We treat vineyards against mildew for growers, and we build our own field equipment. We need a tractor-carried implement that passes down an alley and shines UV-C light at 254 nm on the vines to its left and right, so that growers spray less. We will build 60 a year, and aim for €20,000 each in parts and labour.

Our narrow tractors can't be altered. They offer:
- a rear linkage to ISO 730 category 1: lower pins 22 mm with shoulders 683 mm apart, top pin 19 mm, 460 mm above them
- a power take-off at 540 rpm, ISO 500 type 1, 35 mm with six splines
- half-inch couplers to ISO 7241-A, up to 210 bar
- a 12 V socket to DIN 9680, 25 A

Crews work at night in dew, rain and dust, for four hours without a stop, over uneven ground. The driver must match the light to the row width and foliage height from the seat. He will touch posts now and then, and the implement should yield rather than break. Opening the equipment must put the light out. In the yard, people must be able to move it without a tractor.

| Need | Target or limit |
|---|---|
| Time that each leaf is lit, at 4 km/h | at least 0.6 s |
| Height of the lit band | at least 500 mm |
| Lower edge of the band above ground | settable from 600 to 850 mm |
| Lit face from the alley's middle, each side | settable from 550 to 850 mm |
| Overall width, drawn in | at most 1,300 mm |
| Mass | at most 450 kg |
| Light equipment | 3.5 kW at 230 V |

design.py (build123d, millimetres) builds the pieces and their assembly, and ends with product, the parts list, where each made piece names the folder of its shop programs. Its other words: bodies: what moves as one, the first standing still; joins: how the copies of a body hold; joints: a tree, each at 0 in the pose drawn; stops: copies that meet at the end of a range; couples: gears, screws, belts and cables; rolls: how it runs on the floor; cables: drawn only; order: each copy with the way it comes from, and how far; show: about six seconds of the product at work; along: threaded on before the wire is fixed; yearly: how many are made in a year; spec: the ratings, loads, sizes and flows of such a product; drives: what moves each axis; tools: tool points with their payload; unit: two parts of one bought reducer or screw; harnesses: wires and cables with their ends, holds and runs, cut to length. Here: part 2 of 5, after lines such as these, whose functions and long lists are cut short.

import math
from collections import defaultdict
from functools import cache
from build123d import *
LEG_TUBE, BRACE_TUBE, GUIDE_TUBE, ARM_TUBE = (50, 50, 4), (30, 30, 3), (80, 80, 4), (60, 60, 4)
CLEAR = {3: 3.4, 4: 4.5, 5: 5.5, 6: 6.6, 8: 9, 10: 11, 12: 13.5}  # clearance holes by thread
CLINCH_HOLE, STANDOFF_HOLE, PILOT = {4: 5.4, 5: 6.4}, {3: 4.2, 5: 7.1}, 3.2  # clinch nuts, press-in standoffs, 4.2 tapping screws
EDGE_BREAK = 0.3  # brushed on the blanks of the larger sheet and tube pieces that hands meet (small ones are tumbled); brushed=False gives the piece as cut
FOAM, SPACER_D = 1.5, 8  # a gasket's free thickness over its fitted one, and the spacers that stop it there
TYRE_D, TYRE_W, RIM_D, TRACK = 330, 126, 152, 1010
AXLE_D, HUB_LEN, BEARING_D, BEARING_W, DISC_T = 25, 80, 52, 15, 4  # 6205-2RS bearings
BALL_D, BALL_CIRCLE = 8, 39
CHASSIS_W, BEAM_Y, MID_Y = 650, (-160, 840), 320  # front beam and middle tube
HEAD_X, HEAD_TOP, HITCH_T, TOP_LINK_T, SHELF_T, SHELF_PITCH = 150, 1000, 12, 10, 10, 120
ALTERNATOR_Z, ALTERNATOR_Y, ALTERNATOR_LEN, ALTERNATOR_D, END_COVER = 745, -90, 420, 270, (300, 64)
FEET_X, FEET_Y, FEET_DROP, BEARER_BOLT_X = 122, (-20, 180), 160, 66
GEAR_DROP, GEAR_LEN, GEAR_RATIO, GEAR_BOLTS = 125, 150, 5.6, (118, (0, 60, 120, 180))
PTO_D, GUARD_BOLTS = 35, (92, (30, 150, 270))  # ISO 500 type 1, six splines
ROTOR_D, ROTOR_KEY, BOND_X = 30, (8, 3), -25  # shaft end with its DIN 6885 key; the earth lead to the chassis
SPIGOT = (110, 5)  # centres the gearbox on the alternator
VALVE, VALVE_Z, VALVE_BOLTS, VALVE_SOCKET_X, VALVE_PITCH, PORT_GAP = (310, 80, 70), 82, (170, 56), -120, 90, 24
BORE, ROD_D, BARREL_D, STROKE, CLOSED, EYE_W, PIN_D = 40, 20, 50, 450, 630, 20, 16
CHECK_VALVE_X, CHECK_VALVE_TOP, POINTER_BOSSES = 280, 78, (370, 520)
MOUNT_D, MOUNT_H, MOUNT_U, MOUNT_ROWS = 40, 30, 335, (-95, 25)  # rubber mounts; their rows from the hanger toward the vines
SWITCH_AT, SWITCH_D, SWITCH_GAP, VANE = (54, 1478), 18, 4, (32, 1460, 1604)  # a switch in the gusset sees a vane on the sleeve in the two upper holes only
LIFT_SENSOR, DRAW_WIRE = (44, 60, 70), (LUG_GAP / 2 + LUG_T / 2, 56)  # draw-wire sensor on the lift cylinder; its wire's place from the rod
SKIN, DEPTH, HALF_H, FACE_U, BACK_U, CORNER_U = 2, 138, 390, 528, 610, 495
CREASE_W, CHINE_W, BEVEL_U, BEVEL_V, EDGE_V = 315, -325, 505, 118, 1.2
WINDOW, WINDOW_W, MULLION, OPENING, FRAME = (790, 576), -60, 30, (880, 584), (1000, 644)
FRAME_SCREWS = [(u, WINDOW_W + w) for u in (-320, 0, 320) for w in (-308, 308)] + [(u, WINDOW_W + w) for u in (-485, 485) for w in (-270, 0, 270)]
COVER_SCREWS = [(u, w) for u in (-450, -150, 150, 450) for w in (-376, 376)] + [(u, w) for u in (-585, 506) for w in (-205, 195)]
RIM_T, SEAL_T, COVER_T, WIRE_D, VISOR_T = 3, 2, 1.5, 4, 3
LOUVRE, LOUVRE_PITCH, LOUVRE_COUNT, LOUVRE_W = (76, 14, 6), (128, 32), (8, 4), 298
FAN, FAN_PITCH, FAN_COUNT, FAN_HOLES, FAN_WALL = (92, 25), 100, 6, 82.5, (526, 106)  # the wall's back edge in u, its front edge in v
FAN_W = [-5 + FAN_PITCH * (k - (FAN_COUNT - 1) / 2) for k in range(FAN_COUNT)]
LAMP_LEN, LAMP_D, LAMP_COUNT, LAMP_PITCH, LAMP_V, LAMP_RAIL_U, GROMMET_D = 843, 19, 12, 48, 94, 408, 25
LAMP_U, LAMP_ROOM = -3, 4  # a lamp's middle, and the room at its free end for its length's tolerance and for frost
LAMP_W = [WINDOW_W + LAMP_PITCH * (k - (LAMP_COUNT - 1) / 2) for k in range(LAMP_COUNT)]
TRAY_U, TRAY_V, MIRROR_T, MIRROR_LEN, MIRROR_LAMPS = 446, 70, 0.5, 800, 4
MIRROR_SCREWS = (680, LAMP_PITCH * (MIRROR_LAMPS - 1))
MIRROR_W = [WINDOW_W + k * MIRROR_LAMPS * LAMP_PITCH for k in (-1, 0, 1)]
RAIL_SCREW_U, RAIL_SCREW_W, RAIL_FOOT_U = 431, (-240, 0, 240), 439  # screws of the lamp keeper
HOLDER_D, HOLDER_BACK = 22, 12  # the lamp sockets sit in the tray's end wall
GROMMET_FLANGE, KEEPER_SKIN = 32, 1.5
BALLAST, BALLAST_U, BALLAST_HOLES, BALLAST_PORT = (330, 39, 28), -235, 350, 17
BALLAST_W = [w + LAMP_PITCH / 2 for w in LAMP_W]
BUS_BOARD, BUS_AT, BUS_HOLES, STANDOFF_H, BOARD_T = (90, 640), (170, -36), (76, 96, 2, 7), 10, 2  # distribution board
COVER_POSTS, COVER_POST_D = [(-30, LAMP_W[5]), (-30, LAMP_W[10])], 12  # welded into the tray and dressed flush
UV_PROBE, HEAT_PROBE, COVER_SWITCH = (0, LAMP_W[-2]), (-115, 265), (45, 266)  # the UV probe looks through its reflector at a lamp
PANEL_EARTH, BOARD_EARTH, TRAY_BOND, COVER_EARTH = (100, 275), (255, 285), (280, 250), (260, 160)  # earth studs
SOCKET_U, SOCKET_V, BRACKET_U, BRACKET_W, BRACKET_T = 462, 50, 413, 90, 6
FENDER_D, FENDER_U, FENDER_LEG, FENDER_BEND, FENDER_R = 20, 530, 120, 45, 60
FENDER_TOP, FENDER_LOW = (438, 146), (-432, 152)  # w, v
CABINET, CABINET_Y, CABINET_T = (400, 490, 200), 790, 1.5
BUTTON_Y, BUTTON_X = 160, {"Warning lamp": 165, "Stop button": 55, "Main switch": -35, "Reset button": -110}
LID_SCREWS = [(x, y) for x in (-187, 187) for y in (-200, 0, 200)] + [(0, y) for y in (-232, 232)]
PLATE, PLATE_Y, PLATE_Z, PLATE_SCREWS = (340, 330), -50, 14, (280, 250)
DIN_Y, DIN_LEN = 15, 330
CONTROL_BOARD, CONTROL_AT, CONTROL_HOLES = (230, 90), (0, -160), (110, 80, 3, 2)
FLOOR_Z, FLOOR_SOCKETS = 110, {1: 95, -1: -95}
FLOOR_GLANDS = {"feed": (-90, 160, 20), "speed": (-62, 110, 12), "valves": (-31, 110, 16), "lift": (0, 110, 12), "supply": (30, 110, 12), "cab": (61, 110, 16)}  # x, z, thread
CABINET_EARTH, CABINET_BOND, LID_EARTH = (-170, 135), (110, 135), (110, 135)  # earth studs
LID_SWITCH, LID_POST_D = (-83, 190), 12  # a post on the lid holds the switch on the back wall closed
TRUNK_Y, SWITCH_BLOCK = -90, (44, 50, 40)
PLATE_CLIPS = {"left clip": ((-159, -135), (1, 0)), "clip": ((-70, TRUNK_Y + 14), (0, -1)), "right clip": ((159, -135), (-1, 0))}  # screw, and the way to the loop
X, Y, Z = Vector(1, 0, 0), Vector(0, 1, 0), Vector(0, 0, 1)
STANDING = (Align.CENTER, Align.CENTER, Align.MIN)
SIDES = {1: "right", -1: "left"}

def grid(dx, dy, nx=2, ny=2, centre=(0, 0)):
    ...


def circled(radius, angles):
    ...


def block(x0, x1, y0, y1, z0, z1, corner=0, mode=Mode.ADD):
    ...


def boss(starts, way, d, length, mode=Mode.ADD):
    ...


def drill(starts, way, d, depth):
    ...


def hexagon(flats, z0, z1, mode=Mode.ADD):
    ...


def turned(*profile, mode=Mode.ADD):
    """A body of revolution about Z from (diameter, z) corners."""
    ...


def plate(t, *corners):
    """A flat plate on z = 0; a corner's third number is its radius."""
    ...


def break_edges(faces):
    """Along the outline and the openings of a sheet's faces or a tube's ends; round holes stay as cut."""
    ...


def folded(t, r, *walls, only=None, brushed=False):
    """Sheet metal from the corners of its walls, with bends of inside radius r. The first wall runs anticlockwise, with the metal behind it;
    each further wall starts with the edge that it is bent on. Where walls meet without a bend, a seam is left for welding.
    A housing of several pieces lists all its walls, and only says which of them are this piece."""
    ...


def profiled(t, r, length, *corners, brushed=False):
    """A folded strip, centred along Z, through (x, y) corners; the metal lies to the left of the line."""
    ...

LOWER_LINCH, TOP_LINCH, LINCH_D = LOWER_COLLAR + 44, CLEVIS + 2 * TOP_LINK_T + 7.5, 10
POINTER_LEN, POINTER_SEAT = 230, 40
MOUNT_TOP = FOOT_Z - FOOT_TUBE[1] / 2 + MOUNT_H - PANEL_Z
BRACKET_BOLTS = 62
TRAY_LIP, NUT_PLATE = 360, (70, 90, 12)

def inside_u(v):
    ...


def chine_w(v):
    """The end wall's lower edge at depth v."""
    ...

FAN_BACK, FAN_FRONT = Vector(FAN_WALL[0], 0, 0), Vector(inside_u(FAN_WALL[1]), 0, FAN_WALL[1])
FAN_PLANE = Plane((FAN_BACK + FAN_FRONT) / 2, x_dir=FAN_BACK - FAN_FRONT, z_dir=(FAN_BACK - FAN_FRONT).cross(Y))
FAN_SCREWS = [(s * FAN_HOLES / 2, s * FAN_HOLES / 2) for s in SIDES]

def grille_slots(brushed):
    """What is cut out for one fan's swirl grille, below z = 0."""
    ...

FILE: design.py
def make_fan_wall(brushed=True):
    u, v, top = FAN_WALL[0], FAN_WALL[1], CREASE_W - SKIN - 0.1
    on_end = lambda v, w: (inside_u(v), w, v)
    corners = [on_end(v, chine_w(v) + 5), FAN_BACK + (FAN_FRONT - FAN_BACK) / v + Y * (chine_w(1) + 5), (u, top, 0), on_end(v, top)]
    slots = grille_slots(brushed)
    with BuildPart() as part:
        folded(SKIN, SKIN, corners,
               [corners[3], corners[0], on_end(v + 22, chine_w(v) + 5), on_end(v + 22, top - 4)],
               [corners[2], corners[3], on_end(0, top)],
               [corners[0], corners[1], on_end(1, chine_w(1) + 5)], brushed=brushed)
        with Locations(*[FAN_PLANE.location * Pos(0, w) for w in FAN_W]):
            add(slots, mode=Mode.SUBTRACT)
        with BuildSketch(FAN_PLANE):
            with Locations(*[(0, w) for w in FAN_W]):
                with Locations(*FAN_SCREWS):
                    Circle(CLEAR[4] / 2)
        extrude(amount=-SKIN, mode=Mode.SUBTRACT)
    return part.part


MIRROR_NUTS = [p for w in MIRROR_W for p in grid(*MIRROR_SCREWS, centre=(0, w))]
RAIL_NUTS = [(RAIL_SCREW_U, WINDOW_W + w) for w in RAIL_SCREW_W]
BALLAST_STUDS = [p for w in BALLAST_W for p in grid(BALLAST_HOLES, 0, 2, 1, (BALLAST_U, w))]  # their heads lie flush under the reflectors
SWITCH_STUDS = grid(36, 0, 2, 1, COVER_SWITCH)
TRAY_EARTHS = (PANEL_EARTH, TRAY_BOND, BOARD_EARTH)
LOOM_W, LOOM_CLIPS = 345, {1: (-360, -220, -90), -1: (360, 240, 108)}
LOOM_SPLICES = {1: (-315, -265), -1: (325, 170)}
LOOM_STUDS = {s: [(u, LOOM_W - 14) for u in LOOM_CLIPS[s]] for s in SIDES}


def make_tray():
    """With its ends folded forward to the shell's face, it is the bulkhead between the open lamp bay and the electrics."""
    h, v, face, wall = HALF_H - SKIN, TRAY_V, DEPTH - SKIN, TRAY_U - SKIN
    top, low, lip = h - NUT_PLATE[2], 5 - h, wall - 8
    bevel = face - (DEPTH - BEVEL_V) * (top - CREASE_W) / (HALF_H - CREASE_W) - 0.4
    half = [(lip, -h), (lip, low), (wall, low), (wall, top), (TRAY_LIP, top), (TRAY_LIP, h)]
    with BuildPart() as part:
        folded(SKIN, SKIN, [(u, w, v) for u, w in half] + [(-u, w, v) for u, w in half[::-1]],
               *[[(u, s * h, v), (-u, s * h, v), (-u, s * h, v - 35), (u, s * h, v - 35)] for s, u in ((1, TRAY_LIP), (-1, lip))],
               *[[(s * wall, low, v), (s * wall, top, v), (s * wall, top, bevel), (s * wall, CREASE_W - 2, face), (s * wall, low, face)] for s in SIDES])
        drill([(-wall, w, LAMP_V) for w in LAMP_W], -X, HOLDER_D + 0.2, SKIN)
        drill([(*p, v) for p in MIRROR_NUTS + RAIL_NUTS], -Z, CLINCH_HOLE[4], SKIN)
        drill([(*p, v) for p in [*BALLAST_STUDS, *SWITCH_STUDS, HEAT_PROBE, *LOOM_STUDS[1], *LOOM_STUDS[-1]]], -Z, 4, SKIN)
        drill([(*p, v) for p in grid(*BUS_HOLES, BUS_AT)], -Z, STANDOFF_HOLE[3], SKIN)
        drill([(*UV_PROBE, v)], -Z, 12.5, SKIN)
        drill([(*p, v) for p in COVER_POSTS], -Z, COVER_POST_D, SKIN)
        drill([(*p, v) for p in TRAY_EARTHS], -Z, 5, SKIN)
    return part.part


def make_nut_plate():
    with BuildPart() as part:
        block(-NUT_PLATE[0] / 2 - 5, NUT_PLATE[0] / 2 - 5, -NUT_PLATE[1] / 2, NUT_PLATE[1] / 2, 0, NUT_PLATE[2], 6)
        drill([(0, 0)], Z, 10, NUT_PLATE[2])
        drill(grid(0, BRACKET_BOLTS, 1, 2), Z, 8, NUT_PLATE[2])
    return part.part


COVER_POST_LEN = TRAY_V + RIM_T + SEAL_T


def make_cover_post():
    with BuildPart() as part:
        Cylinder(COVER_POST_D / 2, COVER_POST_LEN, align=STANDING)
        drill([(0, 0, COVER_POST_LEN)], -Z, 5, 13)
        drill([(0, 0, COVER_POST_LEN)], -Z, 4.2, 16)
    return part.part


BACK_OUTLINE = [(-CORNER_U, -HALF_H), (CORNER_U, -HALF_H), (BACK_U - 4, CHINE_W), (BACK_U - 4, CHINE_W + 4), (FAN_WALL[0], CHINE_W + 4), (FAN_WALL[0], CREASE_W - 3), (BACK_U, CREASE_W - 3),
                (BACK_U, CREASE_W), (CORNER_U, HALF_H), (-CORNER_U, HALF_H), (-BACK_U, CREASE_W), (-BACK_U, CHINE_W)]
BACK_OPENING = [(-480, -364, 10), (488, -364, 10), (488, 364, 10), (-485, 364, 10), (-570, 305, 10), (-570, -310, 10)]


def back_ring(t, hole, brushed=False):
    with BuildPart() as part:
        plate(t, *BACK_OUTLINE)
        with BuildSketch() as opening:
            Polygon(*[c[:2] for c in BACK_OPENING], align=None)
            fillet(opening.vertices(), 10)
        extrude(amount=t, mode=Mode.SUBTRACT)
        drill(COVER_SCREWS, Z, hole, t)
        if brushed:
            break_edges(part.faces().filter_by(Plane.XY))
    return part.part


def make_rim(brushed=True):
    return back_ring(RIM_T, CLINCH_HOLE[5], brushed)


def make_cover_gasket():
    return back_ring(FOAM * SEAL_T, SPACER_D - 0.5)


def louvre_hood():
    long, wide, high = LOUVRE
    with BuildPart() as hood:
        with BuildSketch(Plane.YZ):
            Polygon((-wide / 2, 0), (-wide / 2, -high), (wide / 2, 0), align=None)
        extrude(amount=long / 2, both=True)
        with BuildSketch(Plane.XZ):
            Polygon((-long / 2, 0), (high - long / 2, -high), (long / 2 - high, -high), (long / 2, 0), align=None)
        extrude(amount=wide / 2, both=True, mode=Mode.INTERSECT)
    return hood.part


def make_back_cover(brushed=True):
    """Its inner face is z = 0; the louvres rise to -z and open downward."""
    spots = grid(*LOUVRE_PITCH, *LOUVRE_COUNT, (0, LOUVRE_W))
    hood = louvre_hood()
    with BuildPart() as part:
        with BuildSketch():
            Polygon(*BACK_OUTLINE, align=None)
            with Locations(*COVER_SCREWS, *COVER_POSTS):
                Circle(CLEAR[5] / 2, mode=Mode.SUBTRACT)
            with Locations(COVER_EARTH):
                Circle(2.5, mode=Mode.SUBTRACT)
        extrude(amount=-COVER_T)
        if brushed:
            break_edges(part.faces().filter_by(Plane.XY))
        with Locations(*[(*p, -COVER_T) for p in spots]):
            add(hood)
        with Locations(*spots):
            add(hood, mode=Mode.SUBTRACT)
    return part.part


GUARD_U = [LAMP_PITCH * k for k in range(-8, 9)]  # wire guard before the lamps, 44 clear each way
GUARD_W = [WINDOW_W + LAMP_PITCH * k for k in range(-5, 6) if abs(k) != MIRROR_LAMPS / 2]  # the two guard ribs stand in for the missing wires
GUARD_HIGH, GUARD_LONG = OPENING[1] + 24, WINDOW[0] + 10


def make_window_frame(brushed=True):
    with BuildPart() as part:
        with BuildSketch():
            with Locations((0, WINDOW_W)):
                RectangleRounded(*FRAME, 8)
                with GridLocations((WINDOW[0] + MULLION) / 2, 0, 2, 1):
                    RectangleRounded((WINDOW[0] - MULLION) / 2, WINDOW[1], 5, mode=Mode.SUBTRACT)
            with Locations(*FRAME_SCREWS):
                Circle(CLEAR[5] / 2, mode=Mode.SUBTRACT)
        extrude(amount=SKIN)
        if brushed:
            break_edges(part.faces().filter_by(Plane.XY))
    return part.part


def make_window_gasket():
    with BuildPart() as part:
        with BuildSketch():
            with Locations((0, WINDOW_W)):
                RectangleRounded(FRAME[0] - 2, FRAME[1] - 2, 7)
                RectangleRounded(*OPENING, 8, mode=Mode.SUBTRACT)
                with Locations(*[(u, 0) for u in GUARD_U]):  # notches locate the guard's wires
                    Rectangle(WIRE_D + 0.4, GUARD_HIGH + 0.4, mode=Mode.SUBTRACT)
            with Locations(*FRAME_SCREWS):
                Circle((SPACER_D - 0.5) / 2, mode=Mode.SUBTRACT)
        extrude(amount=FOAM * WIRE_D)
    return part.part


def wire(length):
    with BuildPart() as part:
        Cylinder(WIRE_D / 2, length)
    return part.part


def make_guard_upright():
    return wire(GUARD_HIGH)


def make_guard_wire():
    return wire(GUARD_LONG)


def make_guard_rib(brushed=True):
    """Stands between two reflectors and keeps a pushed guard off the lamps."""
    with BuildPart() as part:
        plate(SKIN, (-MIRROR_LEN / 2, 0), (MIRROR_LEN / 2, 0), (MIRROR_LEN / 2, DEPTH - TRAY_V, 6), (-MIRROR_LEN / 2, DEPTH - TRAY_V, 6))
        if brushed:
            break_edges(part.faces().filter_by(Plane.XY))
    return part.part


def make_reflector():
    edge, wing = MIRROR_LAMPS * LAMP_PITCH / 2 - 2, 15
    with BuildPart() as part:
        profiled(MIRROR_T, 1, MIRROR_LEN, (-edge, wing), (wing - edge, 0), (edge - wing, 0), (edge, wing))
        drill([(w, 0, u) for u, w in grid(*MIRROR_SCREWS)], Y, CLEAR[4], MIRROR_T)
        drill([(UV_PROBE[1] - MIRROR_W[-1], 0, UV_PROBE[0])], Y, 20, MIRROR_T)
    return part.part


def make_lamp_rail():
    """Its foot lies on y = 0 and points to +x; a keyhole for each lamp's grommet, and air holes between them."""
    seat, high = LAMP_V - TRAY_V, 58
    with BuildPart() as part:
        profiled(SKIN, SKIN, WINDOW[1], (0, high), (0, 0), (RAIL_FOOT_U - LAMP_RAIL_U, 0))
        with BuildSketch(Plane.ZY):
            with Locations(*[(w - WINDOW_W, seat) for w in LAMP_W]):
                Circle(GROMMET_D / 2)
                Polygon((-11.8, 0), (11.8, 0), (11.8, 10), (15, high), (-15, high), (-11.8, 10), align=None)
            with Locations(*[(w - WINDOW_W, 44) for w in BALLAST_W[:-1]]):
                Circle(6)
        extrude(amount=-SKIN, mode=Mode.SUBTRACT)
        drill([(RAIL_SCREW_U - LAMP_RAIL_U, 0, w) for w in RAIL_SCREW_W], Y, CLEAR[4], SKIN)
    return part.part


def make_lamp_keeper():
    """Its foot lies on y = 0. Its web stops the lamps' free ends, so that their pins stay in the sockets, and its lip holds their grommets down in the slots."""
    web, lip = LAMP_U + LAMP_LEN / 2 + LAMP_ROOM, LAMP_V + GROMMET_FLANGE / 2 - TRAY_V - SKIN
    with BuildPart() as part:
        profiled(KEEPER_SKIN, KEEPER_SKIN, WINDOW[1] - 8, (LAMP_RAIL_U + SKIN + 0.5, lip), (web, lip), (web, 0), (RAIL_FOOT_U, 0))
        drill([(RAIL_SCREW_U, 0, w) for w in RAIL_SCREW_W], Y, CLEAR[4], SKIN)
    return part.part


def toward_fender(start, centre):
    """Where a strip that leaves start, (w, v), meets the fender tube."""
    run = Vector(*centre) - Vector(*start)
    end = Vector(*start) + run.normalized() * (run.length - FENDER_D / 2)
    return end.X, end.Y


def make_visor(brushed=True):
    """Drawn across (w, v); it laps the shell's bevel."""
    brow = (HALF_H, BEVEL_V)
    down = (Vector(CREASE_W, DEPTH) - Vector(*brow)).normalized() * 22
    tip = toward_fender(brow, FENDER_TOP)
    up = Vector(*tip) - Vector(*brow)
    with BuildPart() as part:
        profiled(VISOR_T, VISOR_T, 2 * BEVEL_U, (brow[0] + down.X, brow[1] + down.Y), brow, tip)
        with BuildSketch(Plane(Vector(*brow) + up * 0.62, x_dir=Z, z_dir=Z.cross(up))):
            with GridLocations(198, 0, 5, 1):
                RectangleRounded(178, 24, 4)
        extrude(amount=VISOR_T, mode=Mode.SUBTRACT)
        if brushed:  # all but the edges along the bend
            flats = part.faces().filter_by(GeomType.PLANE).sort_by(SortBy.AREA)[-4:]
            bend = part.faces().filter_by(GeomType.CYLINDER).sort_by(SortBy.AREA)[-2:].edges()
            chamfer([edge for edge in flats.edges() if edge not in bend], EDGE_BREAK)
    return part.part


def make_skirt(brushed=True):
    """Drawn across (w, v); it laps the shell's bottom."""
    sill = (-HALF_H, DEPTH - 3)
    tip = toward_fender(sill, FENDER_LOW)
    with BuildPart() as part:
        profiled(SKIN, SKIN, 2 * BEVEL_U, (-HALF_H, DEPTH - 30), sill, tip, brushed=brushed)
    return part.part


def make_fender():
    leg = Vector(FENDER_LEG, 0).rotate(Axis.Z, FENDER_BEND)
    with BuildPart() as part:
        with BuildLine() as path:
            FilletPolyline((-FENDER_U - leg.X, leg.Y), (-FENDER_U, 0), (FENDER_U, 0), (FENDER_U + leg.X, leg.Y), radius=FENDER_R)
        with BuildSketch(Plane(path.wire() @ 0, z_dir=path.wire() % 0)):
            Circle(FENDER_D / 2)
            Circle(FENDER_D / 2 - SKIN, mode=Mode.SUBTRACT)
        sweep()
    return part.part


def panel_bracket(hand):
    """The foot's bolts are at x = 0; the raised end widens inboard and rests on two rubber mounts."""
    rise, reach, half = MOUNT_TOP - HALF_H, BRACKET_U - MOUNT_U, BRACKET_W / 2
    riser, toe, inner, relief = 36 - reach, -22 - reach, MOUNT_ROWS[0] - 22, 2 * BRACKET_T + 2
    with BuildPart() as part:
        folded(BRACKET_T, BRACKET_T, [(toe, rise, half), (toe, rise, inner), (riser, rise, inner), (riser, rise, half)],
               [(riser, rise, half), (riser, rise, inner), (riser, relief + 6, inner), (riser, relief, -half), (riser, 0, -half), (riser, 0, half)],
               [(riser, 0, half), (riser, 0, -half), (24, 0, -half), (24, 0, half)])
        drill([(-reach, rise, v) for v in MOUNT_ROWS] + [(0, 0, 0)], Y, CLEAR[10], BRACKET_T)
        drill([(0, 0, s * BRACKET_BOLTS / 2) for s in SIDES], Y, CLEAR[8], BRACKET_T)
        if hand < 0:
            mirror(about=Plane.XY, mode=Mode.REPLACE)
    return part.part


def make_panel_bracket():
    return panel_bracket(1)


def make_mirrored_bracket():
    return panel_bracket(-1)


def board(size, holes):
    with BuildPart() as part:
        Box(*size, BOARD_T, align=STANDING)
        drill(grid(*holes), Z, 3.2, BOARD_T)
    return part.part


def make_distribution_board():
    return board(BUS_BOARD, BUS_HOLES)


def make_control_board():
    return board(CONTROL_BOARD, CONTROL_HOLES)


# ---------------------------------------------------------------- cabinet

CABINET_FEET = [(x, BEAM_Y[1] + y + 35 - CABINET_Y) for x, y in grid(2 * HEAD_X, SHELF_PITCH)]
LID_LIP = 24
DIN_SCREWS = grid(DIN_LEN - 20, 0, 2, 1, (0, DIN_Y))
LID_SWITCH_STUDS = grid(36, 0, 2, 1, LID_SWITCH)


def round_box(w, h, z):
    return [(-w / 2, -h / 2, z), (w / 2, -h / 2, z), (w / 2, h / 2, z), (-w / 2, h / 2, z)]


def skirted(first, second):
    """Four walls from one rectangle's sides to another's."""
    return [[first[k - 1], first[k], second[k], second[k - 1]] for k in range(4)]


def make_cabinet(brushed=True):
    w, h, deep = CABINET
    back, mouth = round_box(w, h, 0), round_box(w, h, deep - CABINET_T)
    with BuildPart() as part:
        folded(CABINET_T, CABINET_T, back[::-1], *skirted(back, mouth)[1::2], brushed=brushed)
        drill([(x, BUTTON_Y, 0) for x in BUTTON_X.values()], Z, 22.5, CABINET_T)
        drill(grid(*PLATE_SCREWS, centre=(0, PLATE_Y)), Z, STANDOFF_HOLE[5], CABINET_T)
        drill([CABINET_EARTH, CABINET_BOND], Z, 5, CABINET_T)
        drill(LID_SWITCH_STUDS, Z, 4, CABINET_T)
        drill([(x, -h / 2, z) for x, z in CABINET_FEET], Y, CLEAR[10], CABINET_T)
        drill([(x, -h / 2, FLOOR_Z) for x in FLOOR_SOCKETS.values()], Y, 20.5, CABINET_T)
        for x, z, thread in FLOOR_GLANDS.values():
            drill([(x, -h / 2, z)], Y, thread + 0.5, CABINET_T)
    return part.part


def make_cabinet_side():
    t = CABINET_T
    y, deep = CABINET[1] / 2 - t, CABINET[2] - t
    with BuildPart() as part:
        plate(t, (-y, t, t), (y, t, t), (y, deep), (-y, deep))
    return part.part


def make_cabinet_flange():
    """An unbroken face for the lid's gasket."""
    with BuildPart() as part:
        with BuildSketch():
            Rectangle(*CABINET[:2])
            RectangleRounded(CABINET[0] - 2 * LID_LIP, CABINET[1] - 2 * LID_LIP, 4, mode=Mode.SUBTRACT)
        extrude(amount=CABINET_T)
        drill(LID_SCREWS, Z, CLINCH_HOLE[5], CABINET_T)
    return part.part


def make_cabinet_lid(brushed=True):
    w, h = CABINET[0] + 6, CABINET[1] + 6
    face = round_box(w, h, CABINET_T)
    with BuildPart() as part:
        folded(CABINET_T, CABINET_T, face, *skirted(face, round_box(w, h, -16)), brushed=brushed)
        drill(LID_SCREWS, Z, CLEAR[5], CABINET_T)
        drill([LID_EARTH], Z, 5, CABINET_T)
    return part.part


def make_lid_post():
    """Reaches from the lid to the plunger of its switch."""
    with BuildPart() as part:
        Cylinder(LID_POST_D / 2, CABINET[2] + SEAL_T - CABINET_T - COVER_POST_LEN + SKIN, align=STANDING)
    return part.part


def make_lid_gasket():
    with BuildPart() as part:
        with BuildSketch():
            RectangleRounded(CABINET[0] - 6, CABINET[1] - 6, 4)
            RectangleRounded(CABINET[0] - 2 * LID_LIP, CABINET[1] - 2 * LID_LIP, 4, mode=Mode.SUBTRACT)
        extrude(amount=FOAM * SEAL_T)
        drill(LID_SCREWS, Z, SPACER_D - 0.5, FOAM * SEAL_T)
    return part.part


def make_mounting_plate():
    with BuildPart() as part:
        block(-PLATE[0] / 2, PLATE[0] / 2, PLATE_Y - PLATE[1] / 2, PLATE_Y + PLATE[1] / 2, 0, 2, 6)
        drill(grid(*PLATE_SCREWS, centre=(0, PLATE_Y)), Z, CLEAR[5], 2)
        drill(grid(*CONTROL_HOLES, CONTROL_AT), Z, STANDOFF_HOLE[3], 2)
        drill(DIN_SCREWS + [screw for screw, _ in PLATE_CLIPS.values()], Z, PILOT, 2)
    return part.part


# ---------------------------------------------------------------- standard parts

FLATS = {4: 7, 5: 8, 6: 10, 8: 13, 10: 16, 12: 18, 16: 24, 20: 30}
HEAD_H, NUT_H = {6: 4, 8: 5.3, 10: 6.4, 12: 7.5}, {4: 3.2, 5: 4.7, 6: 5.2, 8: 6.8, 10: 8.4, 12: 10.8, 20: 18}


def shank(d, length):
    turned((0, 0), (d, 0), (d, 0.6 - length), (d - 1.2, -length), (0, -length))


def chamfered_hexagon(flats, high):
    hexagon(flats, 0, high)
    turned((0, 0), (flats, 0), (flats * 1.16, flats * 0.06), (flats * 1.16, high - flats * 0.06), (flats, high), (0, high), mode=Mode.INTERSECT)


def hex_bolt(d, length):
    with BuildPart() as part:
        chamfered_hexagon(FLATS[d], HEAD_H[d])
        shank(d, length)
    return part.part


def nut(d, high, flats=None, collar=0):
    flats = flats or FLATS[d]
    with BuildPart() as part:
        chamfered_hexagon(flats, high)
        if collar:
            turned((0, high), (flats * 0.94, high), (flats * 0.8, high + collar), (0, high + collar))
        Hole(d / 2)
    return part.part


def lock_nut(d):
    return nut(d, NUT_H[d], collar=0.3 * d if d > 4 else 1.8)


def button_screw(d, length):
    with BuildPart() as part:
        turned((0, 0), (1.9 * d, 0), (1.9 * d, 0.08 * d), (1.6 * d, 0.3 * d), (0.8 * d, 0.55 * d), (0, 0.55 * d))
        shank(d, length)
        hexagon({3: 2, 4: 2.5, 5: 3}[d], 0.2 * d, d, Mode.SUBTRACT)
    return part.part


def cap_screw(d, length):
    with BuildPart() as part:
        Cylinder(FLATS[d] / 2, d, align=STANDING)
        shank(d, length)
        hexagon(0.75 * d, 0.45 * d, d, Mode.SUBTRACT)
    return part.part


def revolved(*profile):
    with BuildPart() as part:
        turned(*profile)
    return part.part


def ring(bore, outside, high):
    return revolved((bore, 0), (outside, 0), (outside, high), (bore, high))


def make_tapping_screw():
    return revolved((0, -9.5), (0.8, -9.5), (4.2, -6.1), (4.2, 0), (8, 0), (8, 2), (5.2, 3.5), (0, 3.5))


def clinch_nut(d, outside):
    return revolved((d, -0.9), (CLINCH_HOLE[d], -0.9), (CLINCH_HOLE[d], 0), (outside, 0), (outside, 2), (d, 2))


def make_blind_nut():
    return revolved((5, -0.9), (CLINCH_HOLE[5], -0.9), (CLINCH_HOLE[5], 0), (8.7, 0), (8.7, 2), (7, 2), (7, 11), (0, 11), (0, 9), (5, 9))


def make_blind_standoff():
    return revolved((0, 0), (STANDOFF_HOLE[5], 0), (STANDOFF_HOLE[5], PLATE_Z - 2), (5, PLATE_Z - 2), (5, 4), (0, 4))


def stud(d, length):
    return revolved((0, 0), (d, 0), (d, length - 0.6), (d - 1.2, length), (0, length))


STUD_FLANGE = (7.5, 0.8)  # ISO 13918 PT, M6
COVER_STUD = (8, 20, 9)


def weld_stud(d, length, flange):
    with BuildPart() as part:
        add(stud(d, length))
        boss([(0, 0, 0)], Z, flange, STUD_FLANGE[1])
    return part.part


def make_pin_clip():
    with BuildPart() as part:
        turned((12, 0), (23, 0), (23, 1.3), (12, 1.3))
        block(0, 12, -5.2, 5.2, 0, 1.3, mode=Mode.SUBTRACT)
    return part.part


def make_linch_pin():
    with BuildPart() as part:
        turned((0, -26), (7, -26), (LINCH_D, -22), (LINCH_D, 11), (14, 11), (14, 22), (0, 22))
        with Locations(Plane((0, 0, 35), z_dir=X)):
            Torus(18, 1.6)
    return part.part


def make_hanger_pin():
    with BuildPart() as part:
        turned((0, -92), (12, -92), (PIN_D - 0.1, -88), (PIN_D - 0.1, 0), (22, 0), (22, 10), (0, 10))
        with Locations(Plane((0, 10, 20), z_dir=X)):
            Torus(17, 2)
    return part.part


def make_lifting_eye():
    with BuildPart() as part:
        turned((0, 0), (25, 0), (25, 4), (18, 10), (0, 10))
        with Locations(Plane((0, 0, 24), z_dir=Y)):
            Torus(17.5, 5)
        shank(10, 17)
    return part.part


def tube_plug(section):
    w, h, wall = section
    with BuildPart() as part:
        block(-w / 2, w / 2, -h / 2, h / 2, 0, 3, 2 * wall)
        block(wall - w / 2, w / 2 - wall, wall - h / 2, h / 2 - wall, -8, 0, wall)
    return part.part


def make_arm_nose():
    """Leads the arm in between its pads."""
    w, h, wall = ARM_TUBE
    with BuildPart() as part:
        block(-w / 2, w / 2, -h / 2, h / 2, 0, 6, 2 * wall)
        chamfer(part.edges().group_by(Axis.Z)[-1], 5)
        block(wall - w / 2, w / 2 - wall, wall - h / 2, h / 2 - wall, -8, 0, wall)
    return part.part


def make_fender_plug():
    return revolved((0, -12), (FENDER_D - 2 * SKIN + 0.5, -12), (FENDER_D - 2 * SKIN + 0.5, 0), (FENDER_D, 0), (FENDER_D, 2), (12, 5), (0, 5))


def make_rubber_mount():
    with BuildPart() as part:
        Cylinder(MOUNT_D / 2, MOUNT_H, align=STANDING)
        shank(10, 10)
        drill([(0, 0, MOUNT_H)], -Z, 10, 12)
    return part.part


def clip_eye(d):
    """From a cushioned clip's screw to the middle of what it holds."""
    return Vector(0, -(d / 2 + 10.5), d / 2 + 2)


def p_clip(d, hole=STUD_FLANGE[0] + 0.1):
    eye = clip_eye(d)
    with BuildPart() as part:
        boss([eye - X * 7.5], X, d + 4, 15)
        block(-7.5, 7.5, eye.Y, 8, 0, 1.6)
        drill([eye - X * 7.5], X, d, 15)
        drill([(0, 0, 0)], Z, hole, 2)
    return part.part


def gland(thread, cable):
    flats, high = {12: (15, 22), 16: (20, 25), 20: (24, 28)}[thread]
    with BuildPart() as part:
        hexagon(flats, 0, 3.5)
        turned((0, -8), (thread, -8), (thread, 5.5), (flats + 1.8, 5.5), (flats + 1.8, high - 5), (thread, high), (0, high))
        Hole(cable / 2)
    return part.part


# ---------------------------------------------------------------- bought units


def make_tyre():
    r, w, bead = TYRE_D / 2, TYRE_W / 2, RIM_D / 2
    with BuildPart() as part:
        with BuildSketch(Plane.XZ) as section:
            Polygon((bead, -42), (bead + 14, -42), (bead + 30, -w), (r, -w), (r, w), (bead + 30, w), (bead + 14, 42), (bead, 42), align=None)
            fillet(section.vertices().group_by(Axis.X)[-1], 36)
            fillet([v for v in section.vertices() if abs(v.X - bead - 30) < 0.1], 30)
            with Locations((bead + 40, 0)):
                RectangleRounded(78, 68, 25, mode=Mode.SUBTRACT)
            with Locations(*[(r, z) for z in (-24, -8, 8, 24)]):  # ribbed tread
                Rectangle(8, 4, mode=Mode.SUBTRACT)
            with Locations((bead, 0)):
                Rectangle(40, 60, mode=Mode.SUBTRACT)
        revolve(axis=Axis.Z)
    return part.part


def make_bearing_inner_ring():
    with BuildPart() as part:
        turned((AXLE_D, 0), (33.6, 0), (33.6, BEARING_W), (AXLE_D, BEARING_W))
        with Locations(Z * BEARING_W / 2):
            Torus(BALL_CIRCLE / 2, BALL_D / 2 + 0.05, mode=Mode.SUBTRACT)
    return part.part


def make_bearing_outer_ring():
    """With its two seals and its row of balls."""
    with BuildPart() as part:
        turned((33.7, 0.3), (44, 0.3), (44, 0), (BEARING_D, 0), (BEARING_D, BEARING_W), (44, BEARING_W), (44, BEARING_W - 0.3), (33.7, BEARING_W - 0.3))
        with Locations(Z * BEARING_W / 2):
            Torus(BALL_CIRCLE / 2, BALL_D / 2)
    return part.part


def make_wheel_rim():
    end, seat = HUB_LEN / 2, HUB_LEN / 2 - BEARING_W
    half = [(46, seat), (BEARING_D - 0.03, seat), (BEARING_D - 0.03, end), (60, end), (60, 22), (100, 14), (128, 2), (RIM_D - 14, 2), (RIM_D - 5, 12), (RIM_D - 5, 44.5), (RIM_D + 24, 46), (RIM_D + 26, 42), (RIM_D, 42)]
    return revolved(*half, *[(d, -z) for d, z in half[::-1]])


def make_alternator():
    """Along +Z toward the drive end, +Y up."""
    r, feet = ALTERNATOR_D / 2, [y - ALTERNATOR_Y for y in FEET_Y]
    with BuildPart() as part:
        turned((0, 0), (2 * r, 0), (2 * r, 60), (2 * r - 14, 60), (2 * r - 14, ALTERNATOR_LEN - 70), (2 * r, ALTERNATOR_LEN - 70), (2 * r, ALTERNATOR_LEN), (0, ALTERNATOR_LEN))
        block(-r + 2, r - 2, 60, 235, 6, 250, 8)  # terminal box
        block(-120, -40, 168, 214, 5, 6, 3)  # rating plate
        for z in feet:
            block(-140, 140, -FEET_DROP, 24 - FEET_DROP, z - 25, z + 25)
            block(-80, 80, -FEET_DROP, -90, z - 10, z + 10)
        turned((0, 20), (30.1, 20), (30.1, 50), (200, 50), (200, 110), (142, 110), (142, 290), (220, 290), (220, 390), (30.1, 390), (30.1, ALTERNATOR_LEN), (0, ALTERNATOR_LEN), mode=Mode.SUBTRACT)
        drill([(s * FEET_X, -FEET_DROP, z) for s in SIDES for z in feet], Y, 12, 24)
        drill([(*p, ALTERNATOR_LEN) for p in circled(*GEAR_BOLTS)], -Z, 10, 22)
        boss([FEED_OUTLET], -Z, 24, 25)
        block(20, 70, 170, 215, 250, 262, 4)  # its own breaker, under a flap
        drill([(0, 0, ALTERNATOR_LEN)], -Z, SPIGOT[0], SPIGOT[1] + 0.5)
        drill([ALTERNATOR_EARTH], -Z, 6, 12)
    return part.part


FEED_OUTLET, ALTERNATOR_EARTH = Vector(-70, 200, 275), Vector(-BOND_X, 12 - FEET_DROP, FEET_Y[1] - ALTERNATOR_Y + 25)


def make_alternator_cover():
    d, deep = END_COVER
    with BuildPart() as part:
        Cylinder(d / 2, deep, align=STANDING)
        fillet(part.edges().sort_by(Axis.Z)[-1], 12)
        drill([(0, 0, 0)], Z, ALTERNATOR_D - 10, deep - 3)
        with BuildSketch(Plane.XY.offset(deep - 26)):  # lifting eye
            with Locations((0, d / 2 + 12)):
                SlotOverall(84, 44, rotation=90)
            with Locations((0, d / 2 + 26)):
                SlotOverall(34, 20, rotation=90, mode=Mode.SUBTRACT)
            Circle(d / 2 - 5, mode=Mode.SUBTRACT)
        extrude(amount=12)
        with BuildSketch(Plane.XY.offset(deep)):  # air slots, laid like bricks
            slots = [(84 * (k + row % 2 / 2), 18 * row - 9) for row in range(-6, 8) for k in range(-2, 2)]
            with Locations(*[(x, y) for x, y in slots if math.hypot(abs(x) + 32, y) < d / 2 - 14]):
                SlotOverall(64, 7)
        extrude(amount=-3, mode=Mode.SUBTRACT)
    return part.part


def make_alternator_rotor():
    wide, proud = ROTOR_KEY
    with BuildPart() as part:
        turned((0, 20.2), (ROTOR_D, 20.2), (ROTOR_D, 50.2), (40, 50.2), (40, 110), (140, 110), (140, 290), (40, 290), (40, 350), (200, 365), (200, 380), (40, 380), (40, 389.8), (ROTOR_D, 389.8),
               (ROTOR_D, ALTERNATOR_LEN + 60), (0, ALTERNATOR_LEN + 60))
        block(-wide / 2, wide / 2, 0, ROTOR_D / 2 + proud, ALTERNATOR_LEN + 8, ALTERNATOR_LEN + 53)
    return part.part


PINION_D = 2 * GEAR_DROP / (GEAR_RATIO + 1)


def make_gearbox():
    with BuildPart() as part:
        Cylinder(ALTERNATOR_D / 2, 12, align=STANDING)
        boss([(0, 0, 0)], Z, 110, GEAR_LEN)
        boss([(0, -GEAR_DROP, 14)], Z, 240, GEAR_LEN - 14)
        boss([(0, 50, 100)], Y, 20, 25)  # breather
        boss([(0, 0, 0)], -Z, SPIGOT[0] - 0.04, SPIGOT[1])
        drill([(0, 0, -SPIGOT[1])], Z, 45.1, GEAR_LEN + SPIGOT[1] - 10)
        drill([(0, -GEAR_DROP, 24)], Z, 40.1, GEAR_LEN)
        drill([(0, -GEAR_DROP, 69.8)], Z, 222, 50.4)
        drill(circled(*GEAR_BOLTS), Z, CLEAR[10], 12)
        drill([(x, y - GEAR_DROP, GEAR_LEN) for x, y in circled(*GUARD_BOLTS)], -Z, 8, 18)
    return part.part


def make_gearbox_pinion():
    (wide, proud), bore = ROTOR_KEY, ROTOR_D + 0.03  # it slides on, and the key drives
    with BuildPart() as part:
        turned((bore, 0.2), (45, 0.2), (45, 68), (PINION_D - 0.5, 68), (PINION_D - 0.5, 122), (45, 122), (45, GEAR_LEN - 10.2), (0, GEAR_LEN - 10.2), (0, 60), (bore, 60))
        block(-wide / 2, wide / 2, 0, ROTOR_D / 2 + proud + 0.3, 0, 60, mode=Mode.SUBTRACT)
    return part.part


def splines(z0, z1, mode):
    """ISO 500 type 1: 35 mm over six splines."""
    with BuildSketch(Plane.XY.offset(z0)) as section:
        with PolarLocations(10, 6):
            Rectangle(20, 8.6)
        Circle(PTO_D / 2, mode=Mode.INTERSECT)
        Circle(14.4)
    extrude(section.sketch, z1 - z0, mode=mode)


def make_gearbox_input():
    wheel = 2 * GEAR_DROP - PINION_D - 0.5
    with BuildPart() as part:
        turned((0, 24.2), (40, 24.2), (40, 70), (wheel, 70), (wheel, 120), (40, 120), (40, GEAR_LEN + 20), (0, GEAR_LEN + 20))
        splines(GEAR_LEN + 20, GEAR_LEN + 85, Mode.ADD)
    return part.part

CARDAN_LEN, CARDAN_JOINTS = 860, (140, 740)  # closed; in work it opens by 110 to 185 to a tractor's stub, 500 to 575 ahead of the lower pins
CARDAN_SWING, YOKE_SWING = 35, 45  # at the gearbox and at the tractor, with the hitch raised and the power take-off stopped
UP_SWING, SIDE_SWING = 31.8, 19.1  # as far as the top link plates and the head posts
CONE_REACH, BELL_REACH = 55, 30  # the rims of the fixed cone and of the tractor's end of the guard, past their crosses
TELESCOPE, GUARD_TUBE, YOKE_HUB = (215, 665), 66, 58  # where its halves overlap


def yoke(centre, toward, pins):
    """A fork whose root lies toward +Z or -Z of the cross; the cross's pins run along pins."""
    with BuildSketch(Plane(Z * centre, x_dir=pins, z_dir=pins.cross(Z * toward))) as fork:
        Polygon((-38, -13), (-27, -13), (-27, 34), (27, 34), (27, -13), (38, -13), (38, 36), (24, 50), (-24, 50), (-38, 36), align=None)
    extrude(fork.sketch, 14, both=True)
    drill([Z * centre - pins * 40], pins, 16.1, 80)


def make_cardan_cross():
    with BuildPart() as part:
        for way in (X, Y):
            boss([way * -37], way, 16, 74)
            boss([way * -26.9], way, 20, 53.8)
    return part.part


def make_cardan_shaft():
    """The implement's end: clamp yoke and slip clutch."""
    inner = CARDAN_JOINTS[0]
    with BuildPart() as part:
        turned((0, 20), (60, 20), (60, 45), (140, 45), (140, 85), (56, 88), (48, inner - 44), (0, inner - 44))
        yoke(inner, -1, X)
        splines(20, 90, Mode.SUBTRACT)
    return part.part


def profile_tube(across, z0, z1, mode=Mode.ADD):
    with BuildSketch(Plane.XY.offset(z0)) as section:
        RegularPolygon(across, 3)
        fillet(section.vertices(), across / 3)
    extrude(section.sketch, z1 - z0, mode=mode)


def make_cardan_tube():
    inner = CARDAN_JOINTS[0]
    with BuildPart() as part:
        yoke(inner, 1, Y)
        turned((0, inner + 44), (48, inner + 44), (48, inner + 62), (44, inner + 62), (44, inner + 70), (48, inner + 70), (48, TELESCOPE[0]), (0, TELESCOPE[0]))
        profile_tube(32, *TELESCOPE)
        profile_tube(26, *TELESCOPE, Mode.SUBTRACT)
    return part.part


def make_cardan_slider():
    outer = CARDAN_JOINTS[1]
    with BuildPart() as part:
        yoke(outer, -1, Y)
        turned((0, outer - 44), (48, outer - 44), (48, outer - 62), (44, outer - 62), (44, outer - 70), (48, outer - 70), (48, TELESCOPE[1] + 1), (0, TELESCOPE[1] + 1))
        profile_tube(25.8, TELESCOPE[0], TELESCOPE[1] + 1)
    return part.part


def make_tractor_yoke():
    outer = CARDAN_JOINTS[1]
    with BuildPart() as part:
        yoke(outer, 1, X)
        boss([Z * (outer + 44)], Z, YOKE_HUB, CARDAN_LEN - outer - 44)
        splines(CARDAN_LEN - 60, CARDAN_LEN, Mode.SUBTRACT)
    return part.part


def bell_mouth(d, reach, degrees):
    """The bore of a rim, reach from a cross, that a shaft of diameter d meets at its full swing."""
    swing = math.radians(degrees)
    return round((2 * reach * math.sin(swing) + d) / math.cos(swing), 1)


def make_cardan_guard():
    """The outer tube, on a bearing ring in its yoke's groove."""
    z, d, end = CARDAN_JOINTS[0], GUARD_TUBE, TELESCOPE[1] - 10
    return revolved((94, z + 5), (100, z + 5), (100, z + 45), (d, z + 68), (d, end), (d - 5, end), (d - 5, z + 69.9), (44.1, z + 69.9), (44.1, z + 62.1), (66, z + 62.1), (94, z + 44))


def make_inner_guard():
    z, d, end, mouth = CARDAN_JOINTS[1], GUARD_TUBE - 6, TELESCOPE[0] + 10, bell_mouth(YOKE_HUB, BELL_REACH, YOKE_SWING)
    return revolved((mouth, z + BELL_REACH), (mouth + 6, z + BELL_REACH), (122, z - 35), (d, z - 70), (d, end), (d - 5, end), (d - 5, z - 69.9), (44.1, z - 69.9), (44.1, z - 62.1), (64, z - 62.1), (116, z - 33))


def make_input_cone():
    z, mouth = CARDAN_JOINTS[0], bell_mouth(GUARD_TUBE, CONE_REACH, CARDAN_SWING)
    with BuildPart() as part:
        turned((152, 0), (210, 0), (210, 4), (158, 4), (158, z + 35), (mouth + 6, z + CONE_REACH), (mouth, z + CONE_REACH), (152, z + 34))
        drill(circled(*GUARD_BOLTS), Z, CLEAR[8], 4)
    return part.part


BARREL_END, PISTON = CLOSED - 60, (45, 35)  # the piston's place when closed, and its length
CYLINDER_PORTS = [Vector(CHECK_VALVE_X + s * 20, 0, CHECK_VALVE_TOP) for s in SIDES]
ELBOW_TIP = Vector(36, 0, 38)


def make_cylinder_barrel():
    """Along X from its pin, with its twin check valve on top."""
    with BuildPart() as part:
        boss([(0, -EYE_W / 2, 0)], Y, 36, EYE_W)
        block(0, 32, -EYE_W / 2, EYE_W / 2, -14, 14)
        boss([(32, 0, 0)], X, BARREL_D, BARREL_END - 32)
        block(CHECK_VALVE_X - 35, CHECK_VALVE_X + 35, -14, 14, 16, CHECK_VALVE_TOP, 3)
        drill(CYLINDER_PORTS, -Z, 14, 14)
        boss([(x, 0, 20) for x in POINTER_BOSSES], Z, 16, POINTER_SEAT - 20)
        boss([(55, 16, 23)], X, 10, BARREL_END - 85)  # feed pipes to both ends
        drill([(x, 0, POINTER_SEAT) for x in POINTER_BOSSES], -Z, 6, 12)
        drill([(PISTON[0], 0, 0)], X, BORE, STROKE + PISTON[1])
        drill([(PISTON[0], 0, 0)], X, ROD_D + 0.1, BARREL_END)
        drill([(0, -EYE_W / 2, 0)], Y, PIN_D, EYE_W)
    return part.part


def make_lift_sensor():
    """In the barrel's frame, on its two bosses."""
    (wide, deep, long), first, last = LIFT_SENSOR, *POINTER_BOSSES
    with BuildPart() as part:
        block(first - 10, last + 10, -wide / 2, wide / 2, POINTER_SEAT, POINTER_SEAT + 2, 4)
        block(first + 40, first + 40 + long, -wide / 2, wide / 2, POINTER_SEAT, POINTER_SEAT + deep, 6)
        boss([(first + 40 + long, DRAW_WIRE[0], DRAW_WIRE[1])], X, 10, 14)
        boss([SENSOR_OUTLET], -Z, 14, 14)
        drill([(x, 0, POINTER_SEAT) for x in POINTER_BOSSES], Z, CLEAR[6], 2)
    return part.part


SENSOR_OUTLET = Vector(POINTER_BOSSES[0] + 56, 0, POINTER_SEAT + LIFT_SENSOR[1] + 14)
SWITCH_LEN, SWITCH_PROUD = 36, 10


def make_hanger_switch():
    """Its face looks along -Z."""
    return revolved((0, -SWITCH_PROUD), (SWITCH_D, -SWITCH_PROUD), (SWITCH_D, SWITCH_LEN - SWITCH_PROUD - 6), (10, SWITCH_LEN - SWITCH_PROUD), (0, SWITCH_LEN - SWITCH_PROUD))


def make_switch_socket():
    with BuildPart() as part:
        hexagon(17, 0, 3)
        turned((0, -10), (12, -10), (12, 13), (0, 13))
    return part.part


def make_hose_elbow():
    with BuildPart() as part:
        hexagon(19, 0, 12)
        turned((0, -10), (14, -10), (14, ELBOW_TIP.Z + 5), (9, ELBOW_TIP.Z + 8), (0, ELBOW_TIP.Z + 8))
        boss([ELBOW_TIP], -X, 10, ELBOW_TIP.X)
        boss([ELBOW_TIP], -X, 15, 24)
    return part.part


def make_cylinder_rod():
    with BuildPart() as part:
        boss([(0, -EYE_W / 2, 0)], Y, 36, EYE_W)
        boss([(-12, 0, 0)], -X, ROD_D - 0.02, CLOSED - PISTON[0] - 20)
        boss([(PISTON[0] - CLOSED, 0, 0)], X, BORE - 0.1, PISTON[1])
        drill([(0, -EYE_W / 2, 0)], Y, PIN_D, EYE_W)
    return part.part


VALVE_PORTS = {axis: Vector(20 + VALVE_PITCH * k, 50, -VALVE[1] / 2 - 25) for k, axis in enumerate(("lift", "left", "right"), -1)}
VALVE_INLET = Vector(VALVE[0] / 2 + 25, 40, 0)


def make_valve_bank():
    """Its back is y = 0; three sections with two coils each, work ports below, pressure and tank at the right end."""
    w, h, deep = VALVE
    with BuildPart() as part:
        block(-w / 2, w / 2, 0, deep, -h / 2, h / 2, 3)
        boss([(p.X, deep, s * 21) for p in VALVE_PORTS.values() for s in SIDES], Y, 36, 58)
        boss([p + X * (s * PORT_GAP / 2) for p in VALVE_PORTS.values() for s in SIDES], Z, 17, 25)
        boss([VALVE_INLET + Z * (s * 20) for s in SIDES], -X, 19, 25)
        boss([(VALVE_SOCKET_X, 0, 0)], -Y, 23, 14)
        drill([(x, 0, z) for x, z in grid(*VALVE_BOLTS)], Y, 8, 16)
    return part.part


def make_coupler():
    with BuildPart() as part:
        hexagon(27, 0, 14)
        turned((0, -30), (14, -30), (20.5, -26), (20.5, 14), (17, 14), (17, 50), (0, 50))  # ISO 7241-A, half inch
    return part.part


def make_supply_plug():
    return revolved((0, -18), (20.5, -18), (20.5, 0), (36, 0), (36, 20), (28, 26), (26, 55), (12, 70), (0, 70))  # DIN 9680


CAB_BOX = (80, 170, 55)


def make_cab_box():
    w, h, deep = CAB_BOX
    with BuildPart() as part:
        block(-w / 2, w / 2, -h / 2, h / 2, 0, deep, 8)
        boss([(*p, deep) for p in grid(34, 22, 2, 4, (0, -38))], Z, 18, 3)
        block(-28, 28, 10, 30, deep - 1, deep, 2, Mode.SUBTRACT)  # shows volts, hertz and lamp power
        boss([(0, 55, deep)], Z, 22, 14)
        boss([(0, 55, deep + 14)], Z, 40, 12)
        boss([(0, -h / 2, deep / 2)], -Y, 17, 20)
    return part.part


def make_speed_receiver():
    return revolved((0, -14), (12, -14), (12, 0), (64, 0), (64, 12), (50, 22), (0, 25))


LAMP_PINS = grid(6.35, 7.9)  # G10q base


def make_lamp():
    end = LAMP_LEN / 2
    with BuildPart() as part:
        turned((0, -end), (LAMP_D - 2, -end), (LAMP_D, 1 - end), (LAMP_D, end - 1), (LAMP_D - 2, end), (0, end))
        boss([(*p, -end) for p in LAMP_PINS], -Z, 2.4, 8)
    return part.part


SOCKET_FACE = LAMP_U - LAMP_LEN / 2
SOCKET_WALL = TRAY_U + SOCKET_FACE
SOCKET_LEN = SOCKET_WALL + HOLDER_BACK


def make_lamp_socket():
    """Snaps into the tray's end wall from the dry side, up to its collar."""
    d, wall = HOLDER_D, -SOCKET_WALL
    with BuildPart() as part:
        turned((0, 0), (d - 2, 0), (d, -2), (d, wall + 8), (d + 1.2, wall + SKIN), (d, wall + SKIN), (d, wall), (d + 8, wall), (d + 8, wall - 3), (d - 2, wall - 3), (10, -SOCKET_LEN), (0, -SOCKET_LEN))
        drill(LAMP_PINS, -Z, 2.4, 9)
    return part.part


def make_grommet():
    d = GROMMET_FLANGE
    return revolved((LAMP_D - 0.5, -3), (d, -3), (d, 0), (GROMMET_D, 0), (GROMMET_D, SKIN), (d, SKIN), (d, SKIN + 3), (LAMP_D - 0.5, SKIN + 3))


def make_ballast():
    long, wide, high = BALLAST
    with BuildPart() as part:
        block(-long / 2, long / 2, -wide / 2, wide / 2, 0, high)
        block(-BALLAST_HOLES / 2 - 7, BALLAST_HOLES / 2 + 7, -12, 12, 0, 1)
        drill(grid(BALLAST_HOLES, 0, 2, 1), Z, CLEAR[4], 1)
        for way, across in ((-1, 10), (1, 14.2)):  # Mini-Fit sockets: lamp, mains
            with Locations((way * long / 2, 0, BALLAST_PORT)):
                Box(19, across, 10, mode=Mode.SUBTRACT)
    return part.part


def make_fan():
    size, deep = FAN
    with BuildPart() as part:
        block(-size / 2, size / 2, -size / 2, size / 2, -deep, 0, 4)
        drill([(0, 0, 0)], -Z, size - 4, deep)
        boss([(0, 0, -1)], -Z, 36, deep - 1)
        with Locations((0, 0, -12)):
            with PolarLocations(29, 5):
                Box(24, 22, 1.2, rotation=(40, 0, 0))
        with Locations((0, 0, 1 - deep)):
            with PolarLocations(30, 3):
                Box(30, 4, 2)
        drill(grid(FAN_HOLES, FAN_HOLES), -Z, 4, 12)
    return part.part


def make_uv_probe():
    return revolved((0, -22), (12, -22), (12, 0), (18, 0), (18, 6), (12, 8), (0, 8))


def make_heat_probe():
    with BuildPart() as part:
        block(-5, 5, -5, 12, 0, 1, 3)
        block(-3, 3, 9, 24, 0, 6)
        drill([(0, 0, 0)], Z, CLEAR[4], 1)
    return part.part


def make_cover_switch():
    with BuildPart() as part:
        block(-24, 24, -10, 10, 0, 2, 3)
        block(-11, 11, -10, 10, 0, 58, 2)
        boss([(0, 0, 58)], Z, 8, COVER_POST_LEN - SKIN - 58)
        drill(grid(36, 0, 2, 1), Z, CLEAR[4], 2)
    return part.part


SOCKET_NECK = 14


def make_socket():
    """M23 panel socket: its M20 neck passes the wall at z = 0."""
    with BuildPart() as part:
        hexagon(26, 0, 4)
        turned((0, -SOCKET_NECK), (20, -SOCKET_NECK), (20, 4), (23, 4), (23, 16), (0, 16))
    return part.part


PLUG_LEN, ELBOW_OUT = 62, Vector(48, 0, 34)


def make_plug():
    return revolved((23, 0), (28, 0), (28, 20), (25, 22), (25, 48), (18, PLUG_LEN), (0, PLUG_LEN), (0, 10), (23, 10))


def make_elbow_plug():
    with BuildPart() as part:
        turned((23, 0), (28, 0), (28, 20), (26, 22), (26, 46), (20, 49), (0, 49), (0, 10), (23, 10))
        boss([ELBOW_OUT], -X, 21, ELBOW_OUT.X)
    return part.part


def make_blanking_plug():
    return revolved((0, -10), (20, -10), (20, 0), (26, 0), (24, 4), (0, 4))


BUTTON_BACK = 45


def operator(*head):
    """A 22 mm panel device: its head on +z, its threaded barrel with the contacts behind the wall."""
    return revolved((0, -BUTTON_BACK), (19, -BUTTON_BACK), (19, -14), (22, -14), (22, 0), *head)


def make_warning_lamp():
    return operator((66, 0), (66, 22), (60, 24), (58, 52), (48, 64), (26, 71), (0, 73))


def make_stop_button():
    return operator((60, 0), (60, 2), (30, 2), (30, 16), (54, 18), (54, 27), (36, 34), (0, 36))


def make_reset_button():
    return operator((46, 0), (46, 10), (36, 12), (34, 18), (0, 20))


def make_main_switch():
    with BuildPart() as part:
        add(operator((56, 0), (56, 12), (48, 16), (0, 16)))
        block(-6, 6, -24, 24, 16, 34, 4)
    return part.part


def make_switch_block():
    with BuildPart() as part:
        block(-SWITCH_BLOCK[0] / 2, SWITCH_BLOCK[0] / 2, -SWITCH_BLOCK[1] / 2, SWITCH_BLOCK[1] / 2, 14, 14 + SWITCH_BLOCK[2], 3)
        drill([(0, 0, 0)], Z, 19, BUTTON_BACK)
    return part.part


def make_din_rail():
    with BuildPart() as part:
        with BuildSketch(Plane.YZ):  # EN 60715 TH35
            half = [(13.5, 0), (13.5, 6.5), (17.5, 6.5), (17.5, 7.5), (12.5, 7.5), (12.5, 1)]
            Polygon(*half, *[(-y, z) for y, z in half[::-1]], align=None)
        extrude(amount=DIN_LEN / 2, both=True)
        drill([(x, 0, 0) for x, _ in DIN_SCREWS], Z, CLEAR[4], 1)
    return part.part


MODULE_H = 84
MODULES = {"X1": ("Earth block", 18), "Q1": ("Residual-current breaker", 36), "P1": ("Power meter", 18), "K1": ("Contactor", 36), "X2": ("Neutral block", 18), "F3": ("Fan breaker", 18),
           "X3": ("Line block", 18), "F1": ("Lamp breaker", 18), "F2": ("Lamp breaker", 18), "K2": ("Contactor", 36), "A1": ("Safety relay", 45)}  # along the rail: piece and width
MODULE_X = {tag: -144.5 + sum(w + 1 for _, w in list(MODULES.values())[:k]) + MODULES[tag][1] / 2 for k, tag in enumerate(MODULES)}


def din_module(width, lever=False):
    with BuildPart() as part:
        with BuildSketch(Plane.YZ):
            half = [(17.5, 7.5), (17.5, 6.5), (17, 6.5), (18.5, 3), (MODULE_H / 2, 3), (MODULE_H / 2, 50), (22.5, 50), (22.5, 70)]
            Polygon(*half, *[(-y, z) for y, z in half[::-1]], align=None)
        extrude(amount=width / 2, both=True)
        if lever:
            block(3 - width / 2, width / 2 - 3, 2, 9, 70, 79)
    return part.part


# ---------------------------------------------------------------- where each copy stands, what holds it, and the order of work

places, bodies, joins, clip_seats = defaultdict(list), {"frame": []}, [], {}


def at(origin=(0, 0, 0), z=Z, x=None):
    return Plane(Vector(origin), x_dir=x, z_dir=z).location
